Companies that run their own data halls need a general-purpose server for databases and virtual machines. It has to run day and night for years, and a technician must be able to keep it running without switching it off. The product is a two-processor server, 2U high, for a standard 19 inch rack. Air enters from the cold aisle at the front and leaves at the rear.

Drives, power supplies and fans are changed without tools while the server works. The racks have fixed ledges under the server's side edges. A service lift takes the machine when it is drawn out. It is sold with eight drives, and later versions will carry more, at the front or the rear.

It must accept LGA4677 processors, DDR5 modules, 2.5 inch drives 15 mm thick, an OCP 3.0 network card, PCIe cards and C13 mains cords. Safety follows IEC 62368-1 and radio emission EN 55032 class A.

We assemble and test electronics. We have machining, presses, welding and painting in house, and regular suppliers of castings, mouldings, extrusions, circuit boards, plating, springs, cable sets and die-cut parts.

| Item | Target or limit |
|---|---|
| Yearly volume | 30,000 |
| Rack | 482.6 mm over the ears, holes 465.1 mm apart, 450 mm between posts, 88.9 mm high |
| Depth from the posts' front face, without cords | 900 mm behind, 40 mm in front |
| Mass, fully fitted | 25 kg at most |
| Front drive places | 20 or more |
| Memory slots | 24 or more |
| PCIe cards with 120 mm brackets | 2 or more |
| Processors | 150 W each, lid 85 °C at most with 35 °C inlet air |
| Socket contact load | 300 to 900 N |
| Air temperature rise, one fan stopped | 20 °C at most |
| Mains power at full load | 800 W at most, from either supply alone |
| Finger force at any catch | 30 N at most |
| Tug on a latched supply | 60 N without letting go |
| Transport shock | 10 g |
| Cost of chassis, cooling and plastic parts | €180 |

## Design

**What the brief asks in watts, air and newtons**

1. **Power.** Two processors take 300 W, sixteen memory modules 80 W, eight drives 56 W, two cards 20 W, chipset and management controller 14 W, and four fans 144 W. That is 614 W, or 51 A at 12 V. With conversion losses I take 700 W from the mains. Each of the two bought supplies gives 900 W and 75 A, so either carries the load alone.

2. **Air.** I design for a 15 °C rise: 700 / (1.15 × 1005 × 15) = 0.040 m³/s, or 40 l/s. The 20 °C limit needs 30 l/s. Drives and fans warm the air by about 4 °C first, so each heat sink may have (85 − 39) / 150 = 0.307 °C/W.

**Sharing 442.6 mm of width**

3. **Body 447 × 86.1 mm.** Telescopic slides about 9.5 mm thick would cut the body to 431 mm. The 424 mm mainboard would then have 1.3 mm at each side and no cable way. On the rack's ledges it keeps 9.3 mm each side for cables. The price is that the lift must take the server before its cover comes off.

4. **Processors side by side.** In line, the rear one would breathe air heated by the front one: 150 / (1.15 × 1005 × 0.020) = 6.5 °C, if half the air goes that way. Side by side, two 78 mm sinks and 32 memory slots at 7.5 mm pitch span 406 mm.

5. **Fans between drives and processors.** The rear is full of cards and supplies, and the front is full of drives. An 80 mm fan is the largest standard size under the cover; a 92 mm one is too tall. At 91 mm pitch four fit and five do not. Each is rated at 130 CFM (61 l/s) in free air, and three must give 13 l/s each to keep 40 l/s if one stops, plus what flows back through it, still to be worked out.

6. **Cards lie flat.** A 120 mm bracket cannot stand in 86 mm. A riser at the left rear holds three cards at 20.32 mm pitch above the network bay.

**A light steel box**

7. **Galvanised steel, mostly 1 mm.** Tray and cover weigh about 6.2 kg. At 1.5 mm they would add 3.1 kg and take an estimated 22.5 kg, with drives in all 24 bays, past the limit. Zinc-coated strip needs no paint, which serves the cost aim and leaves bare metal for earthing. Rivets are countersunk into the tray so that it lies flat.

8. **Cover.** Screws would need a tool. Eight side studs drop into J-shaped slots, and one latch draws the cover 9.5 mm forward under the hooks. The latch works on a pin on a post between the fan pairs. I allow 100 N there, to be confirmed with the latch supplier.

**Getting 150 W out of each processor**

9. **Two fin groups per sink.** The main fins above the processor have 0.46 m² of surface. Four 6 mm heat pipes carry heat to two more stacks just behind the fans, adding 0.19 m² in air that has not yet met the main fins. Fins are 0.6 mm aluminium. In copper each sink would gain about 1.3 kg and cost more, so copper is kept for the pipes and the plate under the outer stacks.

10. **Struts.** Outer stacks, plate and pipe ends weigh about 0.32 kg. At 10 g that is 31 N on two steel struts 11 × 2.5 mm. An upward shock loads them most at their screw holes, 49 mm away. At 1.5 mm thick they would see 16 × 49 / 2.9 = 270 MPa there if the pipes carry nothing, and soft steel would yield. At 2.5 mm it is 16 × 49 / 7.9 = 99 MPa, below the 140 MPa at which the softest DC01 yields, without help from the pipes. Strut, plate and nut take 6.4 mm, so the screws are 8 mm long.

11. **Contact load by springs, not torque.** Each nut runs to a stop and leaves its spring 4 mm compressed. The rate is 81,500 × 1.8⁴ / (8 × 9.2³ × 3) = 46 N/mm, so four springs give about 730 N. A 3 mm steel backplate supports the board.

**Parts that come out while it runs**

12. **Drives.** The ear caps leave 424 mm, enough for 24 bays at 17 mm. Eight are wired; blanks close sixteen. A lever on each carrier pulls the drive home against a window in the cage floor, with a ratio of about 6.5. The lever is glass-filled nylon because its lug sees about 58 MPa under a 30 N finger. The other mouldings are flame-retardant PC-ABS.

13. **Fans.** Each fan sits on rubber mounts between two guards and plugs in as it is lowered. Two fingers pinch its grips to free it. Guard openings over the blades are below 7 mm.

14. **Supplies.** They slide on pressed ribs, and their latches catch in windows in steel walls. The 3.3 mm strip behind a window sees 60 × 20 / 8 / 1.8 = 83 MPa under the tug; soft strip yields at about 140 MPa or more.

**Processes at 30,000 a year**

- Sheet parts: stamped and folded, inside bend radius equal to the thickness, drawn collars for M3 threads.
- Mouldings: 0.6° draft, with catches formed by straight cores where possible.
- Sink bases: sawn from a grooved extrusion, skimmed, drilled and nickel plated for soldering.
- Fins: stamped, zipped, plated and soldered.
- Insulating film and gaskets: cut on steel-rule dies.
- Bought: fans, supplies, drives, processors, memory, cards, connectors, heat pipes, cover latch and fasteners.

**Order of assembly**

1. Press the standoffs into the tray. Rivet in the drive cage, latch post, supply bays, rear wall and ears.
2. Fit the backplane, management board and mainboard, then card guides and fan brackets. The brackets' toes slide under the mainboard's edge.
3. Set each processor into its socket and its carrier around the lid, lower the greased sink, and tighten the sprung nuts crosswise.
4. Add memory, memory blanks and fan modules.
5. Fit the network card, rear fillers and the loaded riser; connect the cables.
6. Slide in supplies, drives and blanks. Fit bezel, air baffle and cover, then test earth and run at full load.

**Check against the brief**

| Target | Verdict |
|---|---|
| Volume | The processes suit 30,000 a year; press and mould capacity to be worked out |
| Rack | Met: 482.6 over the ears, holes 465.1 apart, body 447 × 86.1 mm |
| Depth | Met: 798 mm behind to the supply latch, 28.6 mm in front to the badge |
| Mass | About 22.5 kg estimated with 24 drives; to be weighed |
| Drive places | Met: 24, eight wired. A later rear cage has its lugs, but isn't in the model yet |
| Memory slots | Met: 32 |
| PCIe cards | Met: 3 |
| Processor lid | To be tested |
| Contact load | Met: 730 N calculated |
| Air rise, one fan stopped | To be tested |
| Mains power | About 700 W estimated; either supply can carry it; to be measured. With 24 drives, 700 × 726 / 614 = 828 W misses the 800 W, so that version needs thriftier parts |
| Finger force | Drive catch about 9 N, fan grip 1 to 2 N. The bezel needs about 40 N pulled straight, 20 N if eased off one end at a time. Its two hooks share the straight pull, so each catch sees 40 / 2 = 20 N: within the limit. Bought supply and cover latches to be tested |
| Supply tug | Steel walls hold; bought latch to be tested |
| Shock | Struts hold by calculation, at 99 MPa of 140 without the pipes; server to be tested, struts first |
| Cost | Not costed; unpainted strip and aluminium fins serve it |
| Safety, emission | To be tested; gaskets and contact springs close the cover's rear seam. The plastic drive front screens nothing, so a metal screen must be added there |
| Service while running | Drives and supplies come out in the rack. Fans need the server on the lift: its cords must reach, and cooling with the cover off must be tested |
| Years of running | Not shown; fan and supply lives are needed from their makers |

**Weak spots**

- The intake is tight and leaky. Gaps between drives give about 1,100 mm², the slots above, below and beside the cage about 3,300 mm² and the gaps around the blanks about 2,600 mm². So 40 l/s enters at about 5.7 m/s, and most of it misses the drives. I would test this first.
- The bezel must come off before a drive can.
- The cable ways beside the fans let some air back.
- The 1 mm floor relies on the pieces fixed to it for stiffness across the server; its sag on the ledges must be measured, and ribs added if it exceeds the (88.9 − 86.1) / 2 = 1.4 mm left below the body.
- The boards' data lanes are still to be routed.

design.py (build123d, millimetres) builds the pieces and their assembly, and ends with product, the parts list, where each made piece names the folder of its shop programs. Its other words: bodies: what moves as one, the first standing still; joins: how the copies of a body hold; joints: a tree, each at 0 in the pose drawn; after: joints that move first; holds_by: the pair that keeps a setting, or hand, or load; loose: taken away before the rest moves; springs: their two ends; cables: drawn only; order: each copy with the way it comes from, and how far; show: about six seconds of the product at work; beside: lies by the product; flexes: a piece that bends as the hinge; limbs: a latch, tab or flap that bends as part of its piece; yearly: how many are made in a year; spec: the ratings, loads, sizes and flows of such a product; turn: leaves its place by turning; tools: tool points with their payload. Part 1 of 3:

FILE: design.py
"""2U dual-socket rack server, open for service. The rear is at y = 0, and air flows toward it."""
import math

from build123d import *


RIGHT, FRONT, UP = Vector(1, 0, 0), Vector(0, 1, 0), Vector(0, 0, 1)
ADD, CUT = Mode.ADD, Mode.SUBTRACT
ABOVE, BELOW = (Align.CENTER, Align.CENTER, Align.MIN), (Align.CENTER, Align.CENTER, Align.MAX)
SIDES = (-1, 1)
T, DRAFT = 1, 0.6  # chassis sheet, bent at an inside radius of one thickness; draft of the mouldings
CLEAR, CLINCH_HOLE, RIVET_HOLE, RIVET_HEAD = 3.4, 4.2, 3.1, 4.5
COLLAR_H, VENT, VENT_PITCH = 1, 4.4, 6

# Chassis
WIDTH, HEIGHT, DEPTH, TAIL = 447, 86.1, 772, 20
MID, RIM = HEIGHT / 2, HEIGHT - T
EAR_T = 1.2
WALL_X, WALL_TOP = WIDTH / 2 - EAR_T, RIM - 0.4  # the cover's bends lie on the walls
INNER_X = WALL_X - T
J_SLOTS, J_LENGTH, J_Z = (84, 194, 444, 600), 16, 77
WALL_NOTCHES, NOTCH_DEPTH = ((324, 334), (372, 419), (516, 569)), 6
FLOOR_PADS = ((24, 72, 48, 44), (10, 107, 20, 16))  # x, y, length, width
PAD_H = 1
CLIPS, CLIP_Z = ((1, 297), (1, 375), (1, 444), (-1, 375)), 36  # side, y
RACK_WIDTH, RACK_HOLES, RACK_U = 482.6, 465.1, 44.45  # rack 19 2U
CAP_X, CAP_Y, CAP_WALL = (212, RACK_WIDTH / 2), (DEPTH + EAR_T, 798), 1.8
CAP_MID, CAP_BOSSES = sum(CAP_X) / 2, ((235, MID - 35), (235, MID + 35))
FRONT_USB, FRONT_VGA_Z, BUTTONS_Z = ((218.5, 75), (227, 75)), 44, (76, 64, 52)
BEZEL_X, BEZEL_Y, BEZEL_WALL, SLAT_PITCH, SLATS = CAP_X[0] - 0.5, (DEPTH + 0.3, 800), 2, 12, 35
BADGE, BADGE_X, BADGE_T = (94, 28), -164, 0.6
HOOK_W, HOOK_L, HOOK_TIP, HOOK_BARB = 14, 22, 2.9, 10

# Drive cage
BAY_PITCH, BAYS, FILLED = 17, 24, range(9, 17)
BAY_X = [(k - (BAYS - 1) / 2) * BAY_PITCH for k in range(BAYS)]
CAGE_X, CAGE_FRONT, ROOF_REAR = BAYS * BAY_PITCH / 2, 783.5, 678
BOSS_D, BOSS_H = 7, 3
BAY_FLOOR = T + BOSS_H + T
GUIDE_Y, GUIDE_L, GUIDE_H = 724, 50, 3.5
LATCH_WINDOW = (773.5, 780.5)
ROOF_VENTS = [176 - 85 * k for k in range(5)]
DRIVE, DRIVE_HOLES, DRIVE_HOLE_X = (15, 100.45, 69.85), (14, 90.6), -4.5  # drive 2.5 in
BACKPLANE_X, BACKPLANE_Y, BACKPLANE_Z, BACKPLANE_T = (-62, 86), 666, (6, 82), 2.4
BACKPLANE_TABS, BACKPLANE_SCREW = (-51, 68), 30  # x of the tabs; screws above and below the middle
DRIVE_Y, SOCKET_X = BACKPLANE_Y + 3.5, -3.75
CARRIER_W, CARRIER_H, GRILLE_Y, NOSE_Y, BLANK_REAR = 15.4, 75.6, 773, 790.5, 742  # carriers
PIVOT, LEVER_X, LEVER_SWING, TONGUE_Z, FORK_TOP = (786, 13), (-4, 4), 30, 74.4, 25.5
KICK, KICK_Z = dict(wire=0.5, outer=5, active_coils=10, free_length=20, fitted_length=12), 21.2  # throws the lever open
GRILLE_Z = [11 + 7.3 * k for k in range(9)]

# Fans
FAN, FAN_T, FAN_HOLES, FAN_BORE, FAN_HUB, FAN_FLANGE = 80, 38, 71.5, 76.4, 38, 4  # fan 80
FAN_PITCH, FAN_Y, FAN_Z = 91, 565, 43.5
BRACKET_WALLS = [20 + k * FAN_PITCH for k in range(3)]
FAN_X = sorted(s * (x + FAN_PITCH / 2) for s in SIDES for x in BRACKET_WALLS[:2])
GUARD, GUARD_WALL, GUARD_PLATE, GUARD_RINGS = (86.6, 82), 1.6, 2, (9, 17, 25, 33)
INLET_DEPTH, OUTLET_DEPTH, DAMPER = 4.5, 21.5, 1.5
GUARD_Y = FAN_T / 2 + DAMPER
MODULE_Y = (FAN_Y - GUARD_Y - OUTLET_DEPTH, FAN_Y + GUARD_Y + INLET_DEPTH)
GRIP_X, GRIP_T, GRIP_TAB, BARB_Z, SCOOP_R, SCOOP_Z = 41.5, 1.4, 15, 25, 11, (27, 40)
PLUG_BOSS, PLUG_X, PLUG_Y = (9.6, -23.1), 0, 513.5
PLUG_BOSSES = [(s * PLUG_BOSS[0], PLUG_BOSS[1]) for s in SIDES]
BRACKET_FLOOR, BRACKET_TOP, SIDE_BLOCK_Y = FAN_Z - GUARD[1] / 2, 83, (520.8, 575)
POST_X, POST_Y, POST_TOP, POST_PIN = 15, (540, 568), 80, (0, 561)
POST_FEET = (528, 564)

# Mainboard, processors and memory
BOARD_Z, BOARD_T, CARD_T = 6, 2.4, 1.6
BOARD_TOP = BOARD_Z + BOARD_T
BOARD_REAR, BOARD_STEP = 123, (76, 192)
BOARD_OUTLINE = [(-212, BOARD_REAR), (BOARD_STEP[0], BOARD_REAR), BOARD_STEP, (212, BOARD_STEP[1]), (212, 518.5), (-212, 518.5)]
BOARD_HOLES = [(-198, 276), (4, 277), (200, 281), (20, 223), (-112, 218), (111, 249), (-206, 183), (70, 198), (49, 184),
               (-207, 136), (-19, 135), (67, 141), (-196, 456), (0, 451), (196, 456), (-110, 510), (110, 510)]
CPU_X, CPU_Y, STUD_X, STUD_Y = (-102, 102), 361, 29, 50.5  # LGA4677
STUDS = [(a * STUD_X, b * STUD_Y) for a in SIDES for b in SIDES]
CPU, LID, SOCKET, SOCKET_H, PLATE = (56.5, 77.5), (48, 66), (62, 83), 3, (78, 116)
SUBSTRATE_T, LID_H, BOLSTER_T, BOLSTER_NUT, BACKPLATE_T, LINER_T = 1.5, 3, 1.5, 2.2, 3, 0.25
BACKPLATE_Z, BACKPLATE_WINDOW = BOARD_Z - LINER_T - BACKPLATE_T, (24, 30)
DIMM, DIMM_Y, DIMM_SEAT, DIMM_NOTCH = (1.27, 133.35, 31.25), 366, 2, 14.6  # DDR5 DIMM
DIMM_FIRST, DIMM_PITCH = 45.5, 7.5
SLOT_X = [c + s * (DIMM_FIRST + k * DIMM_PITCH) for c in CPU_X for s in SIDES for k in range(8)]
CHIPSET, CHIPSET_SINK, CHIP, CHIP_H = (-134, 171), (52, 62), 24, 2.5
POWER_PLUGS, SIGNAL_PLUGS = ((-45, 256), (-195, 238)), ((168, 250), (202, 236), (-195, 208))

# Heat sink, about the middle of its processor
SINK_Z = BOARD_TOP + SOCKET_H + SUBSTRATE_T + LID_H
BASE_W, BASE_Y, BASE_T = 78, (-59, 70), 8
BASE_TOP, FIN_TOP = SINK_Z + BASE_T, 78
FIN_T, FIN_PITCH, LOCK_W = 0.6, 1.8, 6
WING, WING_Y, WING_Z, WING_T = (201, 43), 113, 47, 1.5
CENTRE_FINS = dict(length=116, height=FIN_TOP - BASE_TOP, count=20, locks=(-52, -35, 0, 35, 52))
SIDE_FINS = dict(length=80, height=FIN_TOP - BASE_TOP, count=12, locks=(-35, 0, 35))
REMOTE_FINS = dict(length=WING[1], height=FIN_TOP - WING_Z - WING_T, count=38, locks=(-16, 16), pipe=5.5)
REMOTE_X = 32.5
PIPE_D, PIPE_BEND, PIPE_X, PIPE_END = 6, 18, (4, 11.5), 99
PIPE_Z = BASE_TOP - 3.05
STRUT_X, STRUT_W, STRUT_T, STRUT_SCREWS = 23, 11, 2.5, (64, 98)
SPRING = dict(wire=1.8, outer=11, active_coils=3, free_length=16, fitted_length=12)  # four press the processor into its socket with 730 N

# Rear: cards, riser, fillers and supplies
REAR_Y, REAR_TOP = 4, 84
NIC, NIC_X, NIC_SCREW = (76, 115), (-167, 28.5), (44, 12)  # OCP NIC
NIC_WINDOW, GUIDE_Z, GUIDE_MID, GUIDE_SCREWS, GUIDE_LIPS = (5, 19.6), 4, 66, (-40, 40), (-39, -13, 13, 39)
BMC_X, BMC_CHIP, BMC_SINK = -62, (-61, 76), (38, 48)
BMC_HOLES = [(-29, 96), (-29, 62), (-94, 104), (-94, 40)]
JACK_X, VIDEO_X, USB_X = -35, -62, (-93, -84)  # rear ports
CARD_PITCH, BRACKET_T, BRACKET_W, BRACKET_L = 20.32, 0.8, 18.42, 120
CARD_Z = [66 - k * CARD_PITCH for k in range(3)]
BRACKET_Z = [z + 7.2 for z in CARD_Z]
RISER_X, RISER_TAB_X, RISER_BOTTOM, SPINE_X = -100, -212, 22.5, -88
PCIE_SLOT, PCIE_SEAT, CARD_SLOT_Y, RISER_SLOT_Y = (7.5, 89, 11), 3.4, 93.5, 204.5  # PCIe x16
RISER_HOLES, RISER_FOOT, FOOT_SCREW = ((42, 56.5), (172, 72), (172, 32)), (-110, 260), 36
RISER_PLUG = (244, 36)
RAID, RAID_SINK = (68.9, 167.65), (-147, 111)  # PCIe card, low profile
CARD_TOP, RAID_TOP = BOARD_Z + CARD_T, CARD_Z[0] + 1.57
RAID_PINS = [(a * 17.5, b * 17.5 - 6) for a in SIDES for b in SIDES]
FILLERS = {"Middle filler": ((-72, 45), 27), "Supply filler": ((73, 219), 51)}  # x, and z where its opening begins
REAR_POSTS, GASKET, GASKETS = (-90, 50), (10, 2), {"Riser gasket": (100, -160, 14), "Supply gasket": (130, 148, 13)}
CONTACTS, DIMPLE = [-63 + 22 * k for k in range(5)], (3, 1.3)
SUPPLY, SUPPLY_Z, DIVIDER_X, SUPPLY_PITCH = (68, 185, 40), 4, 147.5, 69.6
SUPPLY_X = [DIVIDER_X + s * SUPPLY_PITCH / 2 for s in SIDES]
SUPPLY_FRONT, SUPPLY_MID, SUPPLY_ROOF = REAR_Y + SUPPLY[1], SUPPLY_Z + SUPPLY[2] / 2, SUPPLY_Z + SUPPLY[2] + 0.4
SUPPLY_CARD_Z, SUPPLY_WINDOW, LATCH_ROOT, INLET_X = 14.1, ((8.5, 17), (14, 34)), 58, 15
RIB_Y, RIB = 98, (160, 4)
FILM_T, BAFFLE_L = 0.4, 150
COVER_Y, COVER_SKIRT, COVER_AT, BAFFLE_AT = (-3, ROOF_REAR - 1.3), 70, (-520, 0), (-520, 770)


def seats(way, points):
    """Places for fasteners or forms, with z pointing along way."""
    return [Plane(point, z_dir=way).location for point in points]


def behind(places, depth):
    """The same places, so much deeper and facing the other way."""
    return [place * Pos(0, 0, -depth) * Rot(180, 0, 0) for place in places]


def on_walls(points, x=WALL_X):
    return [place for s in SIDES for place in seats(s * RIGHT, [(s * x, y, z) for y, z in points])]


def from_below(points):
    return seats(-UP, [(x, y, 0) for x, y in points])


def from_rear(points, y=REAR_Y):
    return seats(-FRONT, [(x, y, z) for x, z in points])


def from_above(points, z):
    return seats(UP, [(x, y, z) for x, y in points])


# Rivets, by the two pieces that they join
RIVETS = {
    ("Tray-1", "Cage floor-1"): from_below([(k * BAY_PITCH, y) for k in (-10, -5, 6, 11) for y in (680, 764)]),
    ("Tray-1", "Latch post-1"): from_below([(0, 574), (0, 590), *[(s * 8.5, y) for s in SIDES for y in (POST_FEET[0] + 6, POST_FEET[1] - 6)]]),
    ("Tray-1", "Supply divider-1"): from_below([(DIVIDER_X + 6, y) for y in (25, 165)]),
    ("Tray-1", "Supply cage-1"): from_below([(DIVIDER_X + s * (SUPPLY_PITCH - 6), y) for s in SIDES for y in (25, 165)]),
    ("Tray-1", "Rear wall-1"): from_below([(x, 11) for x in (-190, -110, 50)]) + on_walls([(-10, 35), (-10, 70)])[:2] + on_walls([(13, 58), (13, 76)])[2:],
    ("Cage roof-1", "Cage ceiling-1"): from_above([(k * BAY_PITCH, y) for k in (-7, -2, 3, 8) for y in (691, 766)], HEIGHT),
    ("Cage roof-1", "Cage floor-1"): from_above([(s * 210, y) for s in SIDES for y in (689, 728, 766)], HEIGHT),
    ("Tray-1", "Cage roof-1"): on_walls([(692, 77), (724, 77)]),
    ("Riser roof-1", "Riser cage-1"): from_above([(x, -0.5) for x in (-201, -155, -109)], REAR_TOP),
    ("Cover-1", "Cover latch-1"): from_above([(POST_PIN[0], POST_PIN[1] + y) for y in (-46, 26)], HEIGHT),
    **{("Rear wall-1", f"Rear post-{k + 1}"): seats(FRONT, [(x + 7, REAR_Y + T, z) for z in (36, 74)]) for k, x in enumerate(REAR_POSTS)},
    **{("Tray-1", f"Cable clip-{k + 1}"): seats(s * RIGHT, [(s * WALL_X, y, CLIP_Z - 9)]) for k, (s, y) in enumerate(CLIPS)},
}
EAR_RIVETS = on_walls([(744, MID - 22), (744, MID + 22), (762, MID)], WIDTH / 2)
GUIDES = [Pos(x + s * NIC[0] / 2, GUIDE_MID, GUIDE_Z) * Rot(0, 0, 90 - 90 * s) for x in NIC_X for s in SIDES]
GUIDE_SEATS = [guide * Pos(5.6, y, 1.9) for guide in GUIDES for y in GUIDE_SCREWS]
BOARD_STANDOFFS = from_above([*BOARD_HOLES, RISER_FOOT, *BMC_HOLES], 0)
GUIDE_STANDOFFS = [Pos(seat.position.X, seat.position.Y) for seat in GUIDE_SEATS]
RISER_SEATS = seats(-RIGHT, [(RISER_X - CARD_T, y, z) for y, z in RISER_HOLES])
BRACKET_SEATS = from_above([(x, MODULE_Y[1] + 9) for x in FAN_X], T + 3)
BACKPLANE_SEATS = from_rear([(x, MID + s * BACKPLANE_SCREW) for s in SIDES for x in BACKPLANE_TABS], BACKPLANE_Y - BACKPLANE_T)
CARD_SEATS = seats(-RIGHT, [(RISER_TAB_X - BRACKET_T, -2, z) for z in BRACKET_Z])
RAID_SEATS = from_above([(-168, 12), (-123, 12)], RAID_TOP)
FOOT_SEAT = seats(RIGHT, [(RISER_X, RISER_FOOT[1], FOOT_SCREW)])
NIC_SEATS = from_rear([(x + NIC_SCREW[0], NIC_SCREW[1]) for x in NIC_X], REAR_Y - T)
RISER_REAR_SEATS = from_rear([(-95, z - CARD_PITCH / 2) for z in BRACKET_Z[:2]])
RISER_TOP_SEAT = from_above([(-214.5, -15)], REAR_TOP)
FILLER_SEATS = {name: from_rear([(x[0] + 5.5, (z + 78) / 2), (x[1] - 5.5, (z + 78) / 2)]) for name, (x, z) in FILLERS.items()}
CAP_SEATS = [from_rear([(s * x, z) for x, z in CAP_BOSSES], DEPTH) for s in SIDES]
DRIVE_SEATS = [place for s in SIDES for place in seats(s * UP, [(DRIVE_HOLE_X, DRIVE_Y + y, MID + s * (CARRIER_H / 2 - 0.1)) for y in DRIVE_HOLES])]
SUPPLY_RIBS = [Pos(x + s * 18, RIB_Y, T) * Rot(0, 0, 90) for x in SUPPLY_X for s in SIDES]
COVER_STUDS = on_walls([(y + J_LENGTH - 3, J_Z) for y in J_SLOTS], WIDTH / 2)
FAN_CORNERS = [(a * FAN_HOLES / 2, b * FAN_HOLES / 2) for a in SIDES for b in SIDES]


# Features that the pieces share
def plane(axis, at=0):
    return {"x": Plane.YZ.offset(at), "y": Plane.XZ.offset(-at), "z": Plane.XY.offset(at)}[axis]


def about(size, middle=0):
    return middle - size / 2, middle + size / 2


def rect(u, v, r=0, mode=ADD):
    """A rectangle between two pairs of coordinates."""
    with Locations((sum(u) / 2, sum(v) / 2)):
        size = abs(u[1] - u[0]), abs(v[1] - v[0])
        RectangleRounded(*size, r, mode=mode) if r else Rectangle(*size, mode=mode)


def block(x, y, z, mode=ADD):
    """A box between three pairs of coordinates."""
    with Locations((sum(x) / 2, sum(y) / 2, sum(z) / 2)):
        Box(abs(x[1] - x[0]), abs(y[1] - y[0]), abs(z[1] - z[0]), mode=mode)


def raise_face(face, axis, ends, taper=0, mode=ADD):
    way = {"x": RIGHT, "y": FRONT, "z": UP}[axis] * math.copysign(1, ends[1] - ends[0])
    face = face if face.normal_at().dot(way) > 0 else -face
    return extrude(face, abs(ends[1] - ends[0]), dir=way, taper=taper, mode=mode)


def prism(axis, ends, points, taper=0, mode=ADD):
    """A polygon, extruded along an axis from the first end to the second."""
    with BuildSketch(plane(axis, ends[0])) as section:
        Polygon(*points, align=None)
    return raise_face(section.sketch.face(), axis, ends, taper, mode)


def drafted(axis, ends, u, v, mode=ADD):
    """A box that narrows from the first end to the second."""
    return prism(axis, ends, [(u[0], v[0]), (u[1], v[0]), (u[1], v[1]), (u[0], v[1])], DRAFT, mode)


def strip(axis, ends, points, t=T):
    """Sheet that is bent along a line of points on its middle plane."""
    with BuildSketch(plane(axis, ends[0])) as section:
        with BuildLine():
            FilletPolyline(*points, radius=1.5 * t)
        trace(line_width=t)
    for face in section.sketch.faces():
        raise_face(face, axis, ends)


def peg(places, d, z, mode=ADD):
    """Cylinders on the places, between two heights."""
    with Locations(*[place * Pos(0, 0, sum(z) / 2) for place in places]):
        Cylinder(d / 2, abs(z[1] - z[0]), mode=mode)


def bore(places, d, deep=3):
    peg(places, d, (-deep, 0.5), CUT)


def countersink(places, hole=RIVET_HOLE, head=RIVET_HEAD, deep=3):
    bore(places, hole, deep)
    with Locations(*places):
        Cone(hole / 2, head / 2, (head - hole) / 2, align=BELOW, mode=CUT)


def collar(places):
    """Drawn collars, tapped M3."""
    peg(places, 3 + T, (0, COLLAR_H))
    peg(places, 3, (-T, COLLAR_H), CUT)


def emboss(places, h, d=None, size=None, r=0):
    with BuildPart() as form:
        with BuildSketch():
            Circle(d / 2 + h) if d else RectangleRounded(size[0] + 2 * h, size[1] + 2 * h, r + h)
        extrude(amount=h, taper=45)
    add([place * form.part for place in places])
    add([place * Pos(0, 0, -T) * form.part for place in places], mode=CUT)


def lance(places, w, l):
    """Tabs that are cut on three sides and turned upright."""
    with Locations(*places):
        block(about(w), about(l), (-T, 0), CUT)
        block(about(w), about(T, -l / 2), (-T / 2, l - T / 2))


def vents(u, v):
    """As many square vent holes as the field takes."""
    with Locations((sum(u) / 2, sum(v) / 2)):
        with GridLocations(VENT_PITCH, VENT_PITCH, *[int((b - a - VENT) / VENT_PITCH) + 1 for a, b in (u, v)]):
            Rectangle(VENT, VENT)


def turned(points):
    with BuildPart() as part:
        with BuildSketch(Plane.XZ):
            Polygon(*points, align=None)
        revolve(axis=Axis.Z)
    return part.part


def rivets(head=None, tail=None):
    """The rivets that have their head, or their tail, in this piece."""
    return [place for (a, b), places in RIVETS.items() if a == f"{head}-1" or b == f"{tail}-1" for place in places]


# Sheet steel
def make_tray():
    with BuildPart() as tray:
        x = WALL_X - T / 2
        strip("y", (0, DEPTH), [(-x, WALL_TOP), (-x, T / 2), (x, T / 2), (x, WALL_TOP)])
        block((-WALL_X, -INNER_X), (-TAIL, 0), (RISER_BOTTOM, WALL_TOP))
        with BuildSketch(Plane.YZ):
            for y in J_SLOTS:  # the cover's studs drop in and slide forward
                rect((y, y + 7), (J_Z, HEIGHT))
                rect((y, y + J_LENGTH), about(5.6, J_Z), 2)
            for notch in WALL_NOTCHES:
                rect(notch, (RIM - NOTCH_DEPTH, RIM + 3), 1.5)
        extrude(amount=WIDTH / 2, both=True, mode=CUT)
        countersink(rivets(head="Tray"))
        bore(EAR_RIVETS, RIVET_HOLE)
        peg(BOARD_STANDOFFS + GUIDE_STANDOFFS, CLINCH_HOLE, (0, T), CUT)
        collar([seat * Pos(0, 0, -3) for seat in BRACKET_SEATS])
        emboss(SUPPLY_RIBS, SUPPLY_Z - T, size=RIB, r=1.5)  # the supplies run on these
        for x, y, *size in FLOOR_PADS:
            emboss([Pos(x, y, T)], PAD_H, size=size, r=4)
    return tray.part


def bay_guides(side):
    """Lanced guides between the bays, on the cage's floor (-1) or ceiling (1)."""
    z = MID + side * (MID - BAY_FLOOR)
    return [Plane((x + BAY_PITCH / 2 + GUIDE_H / 2, GUIDE_Y, z), side * FRONT, -side * UP).location for x in BAY_X[:-1]]


def cage_bosses(name):
    return [place * Pos(0, 0, -T - BOSS_H) for place in RIVETS[name]]


def bay_features(side, name):
    z = MID + side * (MID - BAY_FLOOR + T / 2)
    for x in BACKPLANE_TABS:
        strip("x", about(12, x), [(ROOF_REAR + 2, z), (BACKPLANE_Y + T / 2, z), (BACKPLANE_Y + T / 2, MID + side * (BACKPLANE_SCREW - 5))])
    collar(behind(BACKPLANE_SEATS[side + 1:side + 3], BACKPLANE_T + T))
    with Locations(*[(x, 0) for x in BAY_X]):  # for the blanks' barbs above, and the levers' lugs below
        block((-6.7 if side > 0 else LEVER_X[0] - 1, LEVER_X[1] + 1), LATCH_WINDOW, about(T, z), CUT)
    lance(bay_guides(side), GUIDE_L, GUIDE_H)
    emboss(cage_bosses(name), BOSS_H, BOSS_D)
    bore(RIVETS[name], RIVET_HOLE)

def make_cage_floor():
    with BuildPart() as floor:
        low, high, rear = BAY_FLOOR - T / 2, RIM - T / 2, BACKPLANE_Y + 3
        strip("y", (ROOF_REAR + 2, DEPTH), [(-216, high), (-CAGE_X, high), (-CAGE_X, low), (CAGE_X, low), (CAGE_X, high), (216, high)])
        block(about(2 * CAGE_X - 3), (rear, CAGE_FRONT), about(T, low))
        bay_features(-1, ("Tray-1", "Cage floor-1"))
        bore(RIVETS["Cage roof-1", "Cage floor-1"], RIVET_HOLE)
    return floor.part

def make_cage_ceiling():
    with BuildPart() as ceiling:
        block(about(2 * CAGE_X - 1.4), (ROOF_REAR, CAGE_FRONT), about(T, HEIGHT - BAY_FLOOR + T / 2))
        bay_features(1, ("Cage roof-1", "Cage ceiling-1"))
    return ceiling.part


def make_cage_roof():
    with BuildPart() as roof:
        x, z, step = INNER_X - T / 2, HEIGHT - T / 2, ROOF_REAR - T / math.tan(math.radians(30))
        strip("y", (ROOF_REAR + 4, DEPTH), [(-x, 70), (-x, z), (x, z), (x, 70)])
        strip("x", about(2 * x - 3), [(ROOF_REAR + 6, z), (ROOF_REAR + 1, z), (step + 1, z - T), (ROOF_REAR - 6, z - T)])  # ledge for the cover
        with BuildSketch(plane("z", RIM)):
            with Locations(*[(x, 766) for x in ROOF_VENTS]):
                with GridLocations(4.8, 4.8, 10, 2):
                    Rectangle(3.2, 3.2)
        extrude(amount=T, mode=CUT)
        countersink(rivets(head="Cage roof"))
        bore(rivets(tail="Cage roof"), RIVET_HOLE)
    return roof.part


def make_ear():
    with BuildPart() as ear:
        x, y = WALL_X + EAR_T / 2, DEPTH + EAR_T / 2
        strip("z", (0, HEIGHT), [(x, 735), (x, y), (RACK_WIDTH / 2, y)], EAR_T)
        countersink(EAR_RIVETS[3:])
        countersink(CAP_SEATS[1], 2.8, 4.4)
        bore(from_rear([(RACK_HOLES / 2, MID + s * RACK_U / 2) for s in SIDES], DEPTH), 7)
    return ear.part


def make_latch_post():
    with BuildPart() as post:
        x, y = POST_X - T / 2, POST_Y[1] - T / 2
        strip("z", (T + 3, POST_TOP - 3), [(-x, POST_Y[0]), (-x, y), (x, y), (x, POST_Y[0])])
        strip("x", about(2 * x - 3), [(596, 1.5 * T), (y, 1.5 * T), (y, POST_TOP - T / 2), (POST_Y[0], POST_TOP - T / 2)])
        for s in SIDES:  # the wings' feet take the latch's push
            strip("y", POST_FEET, [(s * x, 22), (s * x, 1.5 * T), (s * 3.5, 1.5 * T)])
        block(about(2 * POST_X), (POST_Y[0], POST_Y[1] - 4), (POST_TOP - T, POST_TOP))
        block(about(7), (POST_Y[0], POST_Y[0] + 4), (POST_TOP - T, POST_TOP), CUT)
        bore(from_above([POST_PIN], POST_TOP), RIVET_HOLE)
        bore(from_above([(s * 9, POST_Y[0] + 10) for s in SIDES], POST_TOP), 3.5)
        bore(rivets(tail="Latch post"), RIVET_HOLE)
    return post.part


def make_rear_wall():
    with BuildPart() as wall:
        x, y, right = INNER_X - T / 2, REAR_Y + T / 2, SUPPLY_X[0] - SUPPLY_PITCH / 2 - 1
        strip("x", (-x + 1.5, right), [(17, 1.5 * T), (y, 1.5 * T), (y, REAR_TOP - T)])
        strip("z", (RISER_BOTTOM + 2, REAR_TOP - 5), [(-x, -TAIL), (-x, y), (-200, y)])
        strip("y", (-TAIL, -10), [(-x, 70), (-x, REAR_TOP - 1.5 * T), (-209, REAR_TOP - 1.5 * T)])
        strip("z", (SUPPLY_ROOF + 4, REAR_TOP - T), [(200, y), (x, y), (x, 20)])
        block((right, x - 1.5), about(T, y), (SUPPLY_ROOF + 0.2, REAR_TOP - T))
        with BuildSketch(plane("y", y)):
            rect((-216, RISER_X), (RISER_BOTTOM + 0.6, HEIGHT + 3), 1)
            rect((-x + 1.5, RISER_X), (REAR_TOP - 5, HEIGHT))
            for (x0, x1), z in FILLERS.values():
                rect((x0 + 11, x1 - 11), (z, HEIGHT + 3), 1)
            for x in NIC_X:
                rect(about(NIC[0] + 1, x), NIC_WINDOW, 0.5)
            rect(about(16.4, JACK_X), about(13.6, 14.3), 0.5)
            rect(about(20, VIDEO_X), about(11, 14), 2)
            for x in USB_X:
                rect(about(6.4, x), about(13.4, 14.7), 0.5)
        extrude(amount=T / 2, both=True, mode=CUT)
        bore(rivets(tail="Rear wall"), RIVET_HOLE)
        countersink(rivets(head="Rear wall"))
        bore(RISER_REAR_SEATS + sum(FILLER_SEATS.values(), []), CLEAR)
        collar(behind(NIC_SEATS + RISER_TOP_SEAT, 2 * T))
    return wall.part


def make_rear_post():
    with BuildPart() as post:
        strip("z", (27, REAR_TOP), [(0, REAR_Y - T / 2), (19.5, REAR_Y - T / 2), (19.5, -17.5), (12, -17.5)])
        bore([Pos(-REAR_POSTS[0], 0, 0) * place for place in RIVETS["Rear wall-1", "Rear post-1"]], RIVET_HOLE)
    return post.part


def make_filler(name):
    (x0, x1), bottom = FILLERS[name]
    with BuildPart() as filler:
        y, z = REAR_Y + 1.5 * T, REAR_TOP - T / 2
        strip("x", (x0, x1), [(y, bottom - 4), (y, z), (21, z)])
        with BuildSketch(plane("y", y)):
            vents((x0 + 11, x1 - 11), (bottom, REAR_TOP - 4))
        extrude(amount=T, both=True, mode=CUT)
        collar(behind(FILLER_SEATS[name], 2 * T))
    return filler.part


def contact_places():
    return from_above([(x, 14) for x in CONTACTS], REAR_TOP)


def make_middle_filler():
    with BuildPart() as filler:
        add(make_filler("Middle filler"))
        with BuildSketch(plane("z", REAR_TOP)):  # a keyhole slit frees each contact spring
            with Locations(*[(place.position.X, place.position.Y) for place in contact_places()]):
                Circle(5.3)
                rect((0, 14), about(5))
                Circle(4.3, mode=CUT)
                rect((0, 15), about(3), mode=CUT)
        extrude(amount=-T, mode=CUT)
        emboss(contact_places(), DIMPLE[1], DIMPLE[0])
    return filler.part


def make_supply_filler():
    return make_filler("Supply filler")


def make_network_blank():
    with BuildPart() as blank:
        with BuildSketch(plane("y", REAR_Y)):
            rect((-41, NIC_SCREW[0] + 4.5), (3.5, 21), 1.5)
        extrude(amount=T)
        with BuildSketch(plane("y", REAR_Y)):
            vents(about(NIC[0]), NIC_WINDOW)
        extrude(amount=T, mode=CUT)
        bore(from_rear([NIC_SCREW], REAR_Y - T), CLEAR)
    return blank.part


def make_supply_cage():
    with BuildPart() as cage:
        left, right, z = DIVIDER_X - SUPPLY_PITCH, DIVIDER_X + SUPPLY_PITCH, SUPPLY_ROOF + T / 2
        strip("y", (REAR_Y + T + 0.2, SUPPLY_FRONT), [(left + 11, 1.5 * T), (left, 1.5 * T), (left, z), (right, z), (right, 1.5 * T), (right - 11, 1.5 * T)])
        with BuildSketch(plane("z", SUPPLY_ROOF)):
            for x, w in ((130, 26), (204, 14)):  # lugs for a rear drive cage
                rect(about(w, x), (SUPPLY_FRONT - 4, SUPPLY_FRONT + 9), 3)
        extrude(amount=T)
        bore(from_above([(x, SUPPLY_FRONT + 4) for x in (127, 134, 204)], SUPPLY_ROOF + T), 3)
        block(about(1.4, DIVIDER_X), about(10.4, 30), about(T, z), CUT)
        block(about(T, right), *SUPPLY_WINDOW, CUT)
        bore(rivets(tail="Supply cage"), RIVET_HOLE)
    return cage.part


def make_supply_divider():
    with BuildPart() as divider:
        strip("y", (REAR_Y + T + 0.2, SUPPLY_FRONT), [(DIVIDER_X + 11, 1.5 * T), (DIVIDER_X, 1.5 * T), (DIVIDER_X, SUPPLY_ROOF - 0.2)])
        block(about(T, DIVIDER_X), about(10, 30), (SUPPLY_ROOF - 1, SUPPLY_ROOF + T))
        block(about(T, DIVIDER_X), *SUPPLY_WINDOW, CUT)
        bore(rivets(tail="Supply divider"), RIVET_HOLE)
    return divider.part


def make_insulating_sheet():
    with BuildPart() as sheet:
        with BuildSketch():
            rect((79, 208), (47, SUPPLY_FRONT - 1), 1)
            rect(about(5, 139), (40, 150), 1, CUT)
            rect(about(24, 130), (SUPPLY_FRONT - 6, SUPPLY_FRONT + 3), 2, CUT)
        extrude(amount=FILM_T)
    return sheet.part


def make_gasket(name):
    with BuildPart() as gasket:
        with BuildSketch():
            RectangleRounded(GASKETS[name][0], GASKET[0], 1)
        extrude(amount=GASKET[1])
    return gasket.part


def make_riser_cage():
    with BuildPart() as cage:
        y, x, tab = REAR_Y + 1.5 * T, SPINE_X - T / 2, RISER_TAB_X + T / 2
        strip("z", (RISER_BOTTOM + 1, REAR_TOP - 4), [(tab, -7), (tab, y), (x, y), (x, 231)])
        strip("x", (tab + 1.5, RISER_X - 1), [(y, 70), (y, REAR_TOP - 1.5 * T), (-5, REAR_TOP - 1.5 * T)])
        for ends, reach in (((32, 181), -108), ((211, 231), -116)):  # spine and finger tab
            strip("y", ends, [(x, 70), (x, REAR_TOP - T / 2), (reach, REAR_TOP - T / 2)])
        fillet(cage.edges().filter_by(Axis.Z).filter_by_position(Axis.Y, 200, 240).group_by(Axis.X)[0], 6)
        with Locations(*[(0, 0, z) for z in BRACKET_Z]):
            block((RISER_TAB_X + 8, RISER_X - 6), about(T, y), about(12), CUT)
        collar(behind(CARD_SEATS, BRACKET_T + T) + behind(RISER_REAR_SEATS, 2 * T))
        bore(behind(RISER_SEATS, CARD_T + 12), CLINCH_HOLE)
        bore(rivets(tail="Riser cage"), RIVET_HOLE)
    return cage.part


def make_riser_roof():
    with BuildPart() as roof:
        with BuildSketch(plane("z", REAR_TOP - T)) as outline:
            Polygon((-217, 31), (-217, -6), (-220, -6), (-220, -TAIL), (-204, -TAIL), (-186, -5), (-96, -5), (-96, 31), align=None)
            fillet(outline.vertices().group_by(Axis.Y)[-1].sort_by(Axis.X)[0], 7)
            fillet(outline.vertices().group_by(Axis.Y)[0], 2)
        extrude(amount=T)
        bore(from_above([(-102, 9), (-102, 21)], REAR_TOP), 3.5)
        countersink(rivets(head="Riser roof") + RISER_TOP_SEAT)
    return roof.part


def make_riser_foot():
    with BuildPart() as foot:
        x, z = RISER_X - CARD_T - T / 2, BOARD_TOP + 12 + T / 2
        strip("y", about(18, RISER_FOOT[1]), [(RISER_FOOT[0] - 7, z), (x, z), (x, FOOT_SCREW + 7)])
        bore(from_above([RISER_FOOT], z + T / 2), CLEAR)
        collar(behind(FOOT_SEAT, CARD_T + T))
    return foot.part


def make_slot_cover():
    with BuildPart() as cover:
        x, y = RISER_TAB_X - BRACKET_T / 2, REAR_Y + 2 * T + BRACKET_T / 2
        end = RISER_TAB_X - BRACKET_T + BRACKET_L
        strip("z", about(BRACKET_W), [(x, -6), (x, y), (end - 7, y)], BRACKET_T)
        block((end - 7, end), about(BRACKET_T, y), about(10.2))
        with BuildSketch(plane("y", y)):
            vents((RISER_TAB_X + 8, RISER_X - 6), about(12))
        extrude(amount=T, both=True, mode=CUT)
        bore([Pos(0, 0, -BRACKET_Z[0]) * CARD_SEATS[0]], CLEAR)
    return cover.part


def make_cover():
    with BuildPart() as cover:
        x, z = WIDTH / 2 - T / 2, HEIGHT - T / 2
        strip("y", COVER_Y, [(-x, COVER_SKIRT), (-x, z), (x, z), (x, COVER_SKIRT)])
        with BuildSketch(plane("z", RIM)):
            rect(about(21, POST_PIN[0]), about(59, POST_PIN[1] - 10), 2)
        extrude(amount=T, mode=CUT)
        countersink(rivets(head="Cover") + COVER_STUDS)
    return cover.part


def make_badge():
    with BuildPart() as badge:
        with BuildSketch():
            RectangleRounded(*BADGE, 0.8)
        extrude(amount=BADGE_T)
    return badge.part


def socket_plate(t, window, hole):
    with BuildPart() as plate:
        with BuildSketch():
            RectangleRounded(*PLATE, 5)
            RectangleRounded(*window, 1, mode=CUT)
            with Locations(*STUDS):
                Circle(hole / 2, mode=CUT)
        extrude(amount=t)
    return plate.part


def make_bolster_plate():
    return socket_plate(BOLSTER_T, (SOCKET[0] + 1, SOCKET[1] + 1), 4.5)


def make_backplate():
    return socket_plate(BACKPLATE_T, BACKPLATE_WINDOW, 4)


def make_backplate_liner():  # keeps the steel off the board's vias
    return socket_plate(LINER_T, BACKPLATE_WINDOW, 4.5)


# Heat sinks
def fin_stack(length, height, count, locks, pipe=None):
    """Zipped fins, stacked along z: a flange along the foot, and locks across the top."""
    depth = (0, (count - 1) * FIN_PITCH + FIN_T)
    with BuildPart() as stack:
        with Locations(*[(0, 0, k * FIN_PITCH) for k in range(count)]):
            block(about(length), (0, height), (0, FIN_T))
        block(about(length), (0, FIN_T), depth)
        with Locations(*[(x, 0) for x in locks]):
            block(about(LOCK_W), (height - FIN_T, height), depth)
        if pipe:
            peg([Pos(0, pipe)], PIPE_D + 0.1 + 2 * FIN_T, depth)
            peg([Pos(0, pipe)], PIPE_D + 0.1, depth, CUT)
    return stack.part


def base_section():
    with BuildSketch() as section:
        rect(about(BASE_W), (SINK_Z, BASE_TOP))
        with Locations(*[(s * x, PIPE_Z + 5) for s in SIDES for x in PIPE_X]):
            SlotCenterToCenter(10, PIPE_D + 0.1, rotation=90, mode=CUT)
    return section.sketch


def make_sink_base():
    with BuildPart() as base:
        with BuildSketch(plane("y", BASE_Y[1])):
            add(base_section())
        extrude(amount=BASE_Y[1] - BASE_Y[0])
        bore(from_above(STUDS, BASE_TOP), 6.8, BASE_T)
        bore(from_above([(s * STRUT_X, STRUT_SCREWS[0]) for s in SIDES], BASE_TOP), 3, BASE_T)
    return base.part


def make_heat_pipe(side, upper):
    """It lies in the base, climbs to the wing plate in an S and turns outward."""
    x, r = side * PIPE_X[upper], PIPE_BEND
    z = WING_Z + WING_T + REMOTE_FINS["pipe"] if upper else WING_Z - PIPE_D / 2 - 0.05
    run = math.sqrt(4 * r * r - (2 * r - z + PIPE_Z) ** 2)
    foot, top = (x, WING_Y - r - run, PIPE_Z), (x, WING_Y - r, z)
    with BuildPart() as pipe:
        with BuildLine():
            lying = Line((x, BASE_Y[0] + 4, PIPE_Z), foot)
            rising = TangentArc(foot, (Vector(foot) + top) / 2, tangent=FRONT)
            level = TangentArc(rising @ 1, top, tangent=rising % 1)
            outward = TangentArc(level @ 1, (x + side * r, WING_Y, z), tangent=FRONT)
            Line(outward @ 1, (side * PIPE_END, WING_Y, z))
        with BuildSketch(Plane(lying @ 0, z_dir=FRONT)):
            Circle(PIPE_D / 2)
        sweep()
    return pipe.part


def make_wing_plate():
    with BuildPart() as wing:
        with BuildSketch():
            RectangleRounded(*WING, 1.5)
            with Locations(*[(s * 15, 16) for s in SIDES]):
                Circle(3, mode=CUT)
            with Locations(*[(s * STRUT_X, STRUT_SCREWS[1] - WING_Y) for s in SIDES]):
                Circle(CLEAR / 2, mode=CUT)
        extrude(amount=WING_T)
    return wing.part


def make_strut():
    low, high = BASE_TOP + STRUT_T / 2, WING_Z + WING_T + STRUT_T / 2
    with BuildPart() as strut:
        strip("x", about(STRUT_W), [(59, low), (71, low), (89, high), (103, high)], STRUT_T)
        bore(seats(UP, [(0, y, z + STRUT_T / 2) for y, z in zip(STRUT_SCREWS, (low, high))]), CLEAR)
    return strut.part


def make_spring(coil):
    with BuildPart() as spring:
        peg([Pos()], coil["outer"], (0, coil["fitted_length"]))
        peg([Pos()], coil["outer"] - 2 * coil["wire"], (0, coil["fitted_length"]), CUT)
    return spring.part


def chip_sink_section(width):
    with BuildSketch() as section:
        rect(about(width), (0, 2.5))
        with GridLocations(4, 1, int((width - 14) / 4) + 1, 1):
            rect(about(1.3), (2, 11))
    return section.sketch


def sink_pins(size):
    return [(s * (size[0] / 2 - 3.5), -s * (size[1] / 2 - 6)) for s in SIDES]


def make_chip_sink(size):
    with BuildPart() as sink:
        with BuildSketch(plane("y", size[1] / 2)):
            add(chip_sink_section(size[0]))
        extrude(amount=size[1])
        bore(from_above(sink_pins(size), 2.5), 3.2)
    return sink.part


# Mouldings. A piece's hollow, where it has one, is drawn by itself: it is the shape of the mould's core.
def cap_hollow(side):
    x = sorted(side * v for v in CAP_X)
    with BuildPart() as hollow:
        drafted("y", (CAP_Y[0], CAP_Y[1] - CAP_WALL), (x[0] + CAP_WALL, x[1] - CAP_WALL), (CAP_WALL, HEIGHT - CAP_WALL))
        block(about(6, side * CAP_X[0]), (CAP_Y[0], CAP_Y[0] + 3), about(HOOK_BARB + 0.6, MID))  # seat of the bezel's hook
    return hollow.part


def make_ear_cap(side):
    with BuildPart() as cap:
        drafted("y", CAP_Y, sorted(side * v for v in CAP_X), (0, HEIGHT))
        chamfer(cap.faces().sort_by(Axis.Y)[-1].edges(), 0.8)
        add(cap_hollow(side), mode=CUT)
        with Locations(*behind(CAP_SEATS[side > 0], EAR_T)):
            Cone(2.5, 2.75, CAP_Y[1] - CAP_Y[0] - 1, align=ABOVE)
            Cone(1.05, 0.95, 9, align=ABOVE, mode=CUT)
        with BuildSketch(plane("y", CAP_Y[1])):
            with Locations((side * RACK_HOLES / 2, MID - RACK_U / 2)):
                Circle(6.3)  # passes the head of an M6 rack screw
            if side < 0:
                for x, z in FRONT_USB:
                    rect(about(6.2, -x), about(13.6, z))
                rect(about(10, -CAP_MID), about(19, FRONT_VGA_Z), 2)
            else:
                with Locations(*[(CAP_MID - 2, z) for z in BUTTONS_Z]):
                    Circle(3.7)
        extrude(amount=CAP_WALL, mode=CUT)
    return cap.part


def bezel_hollow():
    with BuildPart() as hollow:
        drafted("y", BEZEL_Y, about(2 * (BEZEL_X - BEZEL_WALL)), (BEZEL_WALL, HEIGHT - BEZEL_WALL))
        for s in SIDES:  # slits free a hook on each side
            drafted("y", (BEZEL_Y[0], BEZEL_Y[0] + HOOK_L), about(2 * BEZEL_X + 6), about(3, MID + s * (HOOK_W + 3) / 2))
    return hollow.part


def make_bezel():
    rear, front = BEZEL_Y
    with BuildPart() as bezel:
        drafted("y", BEZEL_Y, about(2 * BEZEL_X), (0, HEIGHT))
        add(bezel_hollow(), mode=CUT)
        with BuildSketch(plane("y", front)) as grille:
            with GridLocations(SLAT_PITCH, 1, SLATS, 1):
                rect(about(3), (1, HEIGHT - 1))
        for slat in grille.sketch.faces():
            raise_face(slat, "y", (front, front - 7), DRAFT)
        drafted("y", (front, front - 6), about(2 * BEZEL_X - 2), about(2.4, MID))
        block(about(BADGE[0], BADGE_X), (front - 2, front), about(BADGE[1], MID))
        for s in SIDES:
            x, tip = s * (BEZEL_X - 0.5), rear + HOOK_TIP
            prism("z", about(HOOK_BARB, MID), [(x, rear), (s * BEZEL_X, rear), (s * (BEZEL_X + 1.6), tip), (x, tip + 1.8)])
    return bezel.part


def carrier_bar(y, z):
    drafted("x", about(CARRIER_W), y, z)

def fork_gap(front=NOSE_Y):
    """The room for the lever, between the two cheeks that carry its pin."""
    with BuildPart() as gap:
        wide = LEVER_X[1] - LEVER_X[0] + 0.9 + 2 * (front - NOSE_Y) * math.tan(math.radians(DRAFT))
        drafted("y", (front, GRILLE_Y), about(wide), (BAY_FLOOR, FORK_TOP + 1))
    return gap.part

def make_drive_carrier():
    low, high = about(CARRIER_H, MID)
    rail, cheek, grille = (CARRIER_H - DRIVE[2]) / 2, -CARRIER_W / 2, GRILLE_Y - 2.5
    with BuildPart() as carrier:
        carrier_bar((grille, NOSE_Y), (low + 1, FORK_TOP))
        add(fork_gap(), mode=CUT)
        drafted("y", (GRILLE_Y - 1, 777), about(10), (PIVOT[1] + 0.55, PIVOT[1] + 3.55))  # stops the open lever
        with Locations(*seats(FRONT, [(0, GRILLE_Y, KICK_Z)])):
            Cone(1.8, 1.6, 3, align=ABOVE)
        carrier_bar((DRIVE_Y + 3, GRILLE_Y), (low, low + rail))
        carrier_bar((DRIVE_Y + 3, NOSE_Y), (high - rail, high))  # its nose stops the tongue
        carrier_bar((grille, GRILLE_Y), (GRILLE_Z[-1], high - 1))
        block((cheek, cheek + 2), (grille, NOSE_Y), (FORK_TOP - 1, TONGUE_Z - 2))
        for z, reach in zip(GRILLE_Z[3:], [*[GRILLE_Y] * 5, 784.4]):  # the last bar stops the shut lever
            carrier_bar((grille, reach), (z, z + 1.6))
        carrier_bar((GRILLE_Y - 1, NOSE_Y + 1.5), (TONGUE_Z, TONGUE_Z + 1.4))  # sprung tongue
        prism("x", about(CARRIER_W), [(787.1, TONGUE_Z + 0.8), (787.1, TONGUE_Z - 1.2), (787.7, TONGUE_Z - 1.2), (790.3, TONGUE_Z + 0.8)], DRAFT)
        peg(seats(RIGHT, [(0, *PIVOT)]), 3, about(CARRIER_W), CUT)
        countersink(DRIVE_SEATS, 3.2, 5, rail + 0.2)
        peg(DRIVE_SEATS, 5, (0, 0.5), CUT)
    return carrier.part


def make_drive_lever():
    y, z = PIVOT
    back, top = GRILLE_Y + KICK["fitted_length"], TONGUE_Z - 0.2
    with BuildPart() as lever:
        prism("x", LEVER_X, [(back, z), (y + 4, z), (y + 4, top - 6.8), (y + 1, top - 3.8), (y + 1, top), (y - 1.5, top), (y - 1.5, top - 5), (y + 1, top - 9), (back, FORK_TOP + 2)], DRAFT)
        prism("x", LEVER_X, [(y - 2.5, z + 2), (y - 8.5, z - 4.5), (y - 8.5, z - 10), (y - 6, z - 10), (y - 6, z - 6), (y - 1, z - 3)], DRAFT)  # lug
        for s in SIDES:  # the spring sits between these ribs
            drafted("x", LEVER_X, (back - 1.2, back + 1), about(1.6, KICK_Z + s * (KICK["outer"] / 2 + 1.1)))
        with Locations(*seats(RIGHT, [(LEVER_X[0], y, z)])):
            Cone(4.5, 4.4, LEVER_X[1] - LEVER_X[0], align=ABOVE)
            Cone(1.6, 1.7, LEVER_X[1] - LEVER_X[0], align=ABOVE, mode=CUT)
    return lever.part


def make_drive_blank():
    low, high = about(CARRIER_H, MID)
    rear, cheek, catch = BLANK_REAR, -CARRIER_W / 2, LATCH_WINDOW[1]
    with BuildPart() as blank:
        block((cheek, cheek + 1.6), (rear, NOSE_Y), (low + 0.5, high - 5))
        carrier_bar((rear, NOSE_Y), (low, low + 1.8))
        carrier_bar(about(1.8, CAGE_FRONT + 1.5), (low - 2, low + 1))  # stop
        carrier_bar((rear, rear + 2), (high - 8, high - 0.5))
        carrier_bar((rear, NOSE_Y + 1.5), (high - 1.6, high))  # sprung arm
        carrier_bar((NOSE_Y - 5, NOSE_Y - 3.4), (low + 1, high - 5))  # shuts the bay, so that the air goes past the drives
        for z in GRILLE_Z:
            carrier_bar((NOSE_Y - 4, NOSE_Y), (z, z + 1.6))
        prism("x", (cheek + 1.6, 4), [(catch - 6, high - 0.5), (catch, high - 0.5), (catch, high + 1.3), (catch - 0.8, high + 1.3)], DRAFT)
    return blank.part


def make_fan_guard(depth):
    """The face on the fan's side lies on z = 0."""
    slope = depth * math.tan(math.radians(DRAFT))
    with BuildPart() as guard:
        drafted("z", (0, depth), about(GUARD[0]), about(GUARD[1]))
        drafted("z", (depth, GUARD_PLATE), *[about(size - 2 * (GUARD_WALL - slope)) for size in GUARD], CUT)
        peg([Pos()], FAN_BORE, (0, GUARD_PLATE), CUT)
        for r in reversed(GUARD_RINGS):
            Cone(r + GUARD_WALL / 2, r + GUARD_WALL / 2 - slope, depth, align=ABOVE)
            Cone(r - GUARD_WALL / 2, r - GUARD_WALL / 2 + slope, depth, align=ABOVE, mode=CUT)
        for k in range(4):
            reach = (GUARD[k in (1, 2)] / 2 - 0.9) / math.cos(math.radians(22.5))
            spoke = drafted("z", (0, depth), (GUARD_RINGS[0], reach), about(GUARD_WALL), Mode.PRIVATE)
            add([spoke.rotate(Axis.Z, 22.5 + 45 * k + turn) for turn in (0, 180)])
        peg([Pos(corner) for corner in FAN_CORNERS], 4.3, (0, GUARD_PLATE), CUT)
        for s in SIDES:
            block(about(GRIP_T + 0.3, s * (GRIP_X - GRIP_T / 2)), about(2 * GRIP_TAB + 0.4), (0, GUARD_PLATE), CUT)
    return guard.part


def make_outlet_guard():
    with BuildPart() as guard:
        add(make_fan_guard(OUTLET_DEPTH))
        with Locations(*PLUG_BOSSES):  # bosses for the plug
            Cone(3.15, 2.9, OUTLET_DEPTH, align=ABOVE)
        with Locations(*[(*boss, OUTLET_DEPTH) for boss in PLUG_BOSSES]):
            Cone(1.08, 1.18, 9, align=BELOW, mode=CUT)
    return guard.part


def scoop(r, z, mode):
    with BuildPart() as dish:
        drafted("x", (GRIP_X, GRIP_X - SCOOP_R), about(2 * SCOOP_R + 2), z)
        peg([Pos(GRIP_X + 2, 0)], 2 * r, (0, FAN), Mode.INTERSECT)
    return add(dish.part, mode=mode)


def grip_hollow():
    with BuildPart() as hollow:
        scoop(SCOOP_R - GRIP_T, (SCOOP_Z[0] + GRIP_T, SCOOP_Z[1] + 5), ADD)
    return hollow.part


def make_fan_grip():
    """A plate between the two guards, whose sprung arm carries a barb and a finger scoop."""
    with BuildPart() as grip:
        with BuildSketch(plane("x", GRIP_X)):
            rect(about(2 * GUARD_Y - 0.4), (-GRIP_TAB - 5, GRIP_TAB + 2))
            rect(about(2 * (GUARD_Y + GUARD_PLATE)), about(2 * GRIP_TAB))
            rect(about(2 * SCOOP_R + 4), (0, FAN), mode=CUT)
            rect(about(2 * SCOOP_R), (0, SCOOP_Z[1]))
        extrude(amount=-GRIP_T)
        scoop(SCOOP_R, SCOOP_Z, ADD)
        add(grip_hollow(), mode=CUT)
        prism("x", (GRIP_X, FAN_PITCH / 2 - 0.3), [(-2, BARB_Z - 11), (2, BARB_Z - 11), (2, BARB_Z), (-2, BARB_Z)], DRAFT)
        prism("y", about(6), [(GRIP_X, BARB_Z - 11), (FAN_PITCH / 2, BARB_Z - 11), (FAN_PITCH / 2, BARB_Z - 0.8)], mode=CUT)
    return grip.part


def bracket_hollow(side):
    x = (BRACKET_WALLS[2] + 0.2, INNER_X - 3)
    with BuildPart() as hollow:
        drafted("z", (T, BRACKET_TOP - 2), x, (SIDE_BLOCK_Y[0] + 2, SIDE_BLOCK_Y[1] - 2))
        drafted("z", (T, CLIP_Z + 10), (x[0] + 5, x[1] - 1), (SIDE_BLOCK_Y[0] - 5, SIDE_BLOCK_Y[1] + 5))  # way for the cables
        for wall in BRACKET_WALLS:  # the barbs catch under the tops of these windows
            drafted("z", (T, FAN_Z + BARB_Z + 0.8), about(11, wall), about(11, FAN_Y))
    return hollow.part if side > 0 else mirror(hollow.part, Plane.YZ, mode=Mode.PRIVATE)


def make_fan_bracket(side):
    rear, front = MODULE_Y[0] - 3.2, MODULE_Y[1] + 3.2
    with BuildPart() as bracket:
        block((BRACKET_WALLS[0] - 4.5, BRACKET_WALLS[2] + 4.5), (rear, front), (T, BRACKET_FLOOR))
        for x in BRACKET_WALLS:
            drafted("z", (T, BRACKET_TOP), about(3.6, x), (rear + 1, front - 1))
            for y in (rear + 1.5, front - 1.5):
                drafted("z", (T, BRACKET_TOP), about(9, x), about(3, y))
        drafted("z", (T, BRACKET_TOP), (BRACKET_WALLS[2] - 1.8, INNER_X - 1), SIDE_BLOCK_Y)
        drafted("z", (T, BOARD_Z - COLLAR_H - 0.2), about(9, BRACKET_WALLS[1]), (rear - 5.3, rear + 1))  # toe under the mainboard
        add(bracket_hollow(1), mode=CUT)
        for seat in BRACKET_SEATS[2:]:
            block(about(12, seat.position.X), (MODULE_Y[1] + 0.2, seat.position.Y + 6), (T, seat.position.Z))
        bore(BRACKET_SEATS[2:], 4.3)
    return bracket.part if side > 0 else mirror(bracket.part, Plane.YZ)


def guide_hollow():
    with BuildPart() as hollow:
        for y in GUIDE_LIPS:
            drafted("z", (0, 3.9), (-4, 0.25), about(12, y))
    return hollow.part


def make_card_guide():
    """The card's edge runs at x = 0, on a ledge and under four lips."""
    with BuildPart() as guide:
        block((-2.5, 9), about(96), (0, 1.9))
        drafted("z", (0, 5.6), (0.2, 2.3), about(96))
        for y in GUIDE_LIPS:
            block((-1.8, 1), about(8, y), (3.9, 5.6))
        add(guide_hollow(), mode=CUT)
        bore(from_above([(5.6, y) for y in GUIDE_SCREWS], 1.9), CLEAR)
    return guide.part


def dimm_card():
    with BuildPart() as card:
        with BuildSketch(Plane.YZ):
            rect(about(DIMM[1]), (0, DIMM[2]))
            for s in SIDES:
                rect(about(4.2, s * DIMM[1] / 2), about(3, DIMM_NOTCH), 0.6, CUT)
            rect(about(1.5, 1.4), (-1, 4), mode=CUT)  # key
        extrude(amount=DIMM[0] / 2, both=True)
    return card.part


def make_memory_blank():
    with BuildPart() as blank:
        add(dimm_card())
        for s in SIDES:
            drafted("x", (0, s * 2.2), about(DIMM[1] - 8), (DIMM[2] - 1.6, DIMM[2]))
    return blank.part


def make_processor_carrier():
    with BuildPart() as carrier:
        with BuildSketch():
            RectangleRounded(*SOCKET, 2)
            Rectangle(LID[0] + 0.4, LID[1] + 0.4, mode=CUT)
        extrude(amount=LID_H - 0.1)
    return carrier.part


def make_air_baffle():
    """It lies on its back; in use its wings rest in the walls' notches, and its dams stand over the memory."""
    notch = WALL_NOTCHES[1]
    edges = [-INNER_X + 9, *[x + s * (BASE_W / 2 + 2) for x in CPU_X for s in SIDES], INNER_X - 9]
    with BuildPart() as baffle:
        with BuildSketch():
            rect(about(2 * INNER_X - 2), about(BAFFLE_L), 4)
            rect(about(2 * WALL_X), about(notch[1] - notch[0] - 3, sum(notch) / 2 - DIMM_Y), 1)
        extrude(amount=2)
        for left, right in zip(edges[::2], edges[1::2]):
            drafted("z", (0, 38), (left, right), about(2.2, 68))
            for x in (left + 1.1, right - 1.1):
                drafted("z", (0, 38), about(2.2, x), (-70, 68))
    return baffle.part


# Circuit boards, bare
def board(outline, holes, t, windows=()):
    with BuildPart() as pcb:
        with BuildSketch() as face:
            Polygon(*outline, align=None)
            fillet(face.vertices(), 1)
            for x, y, d in holes:
                with Locations((x, y)):
                    Circle(d / 2, mode=CUT)
            for u, v in windows:
                rect(u, v, 1, CUT)
        extrude(amount=t)
    return pcb.part


def pins_at(chip, sink):
    return [(chip[0] + x, chip[1] + y) for x, y in sink_pins(sink)]
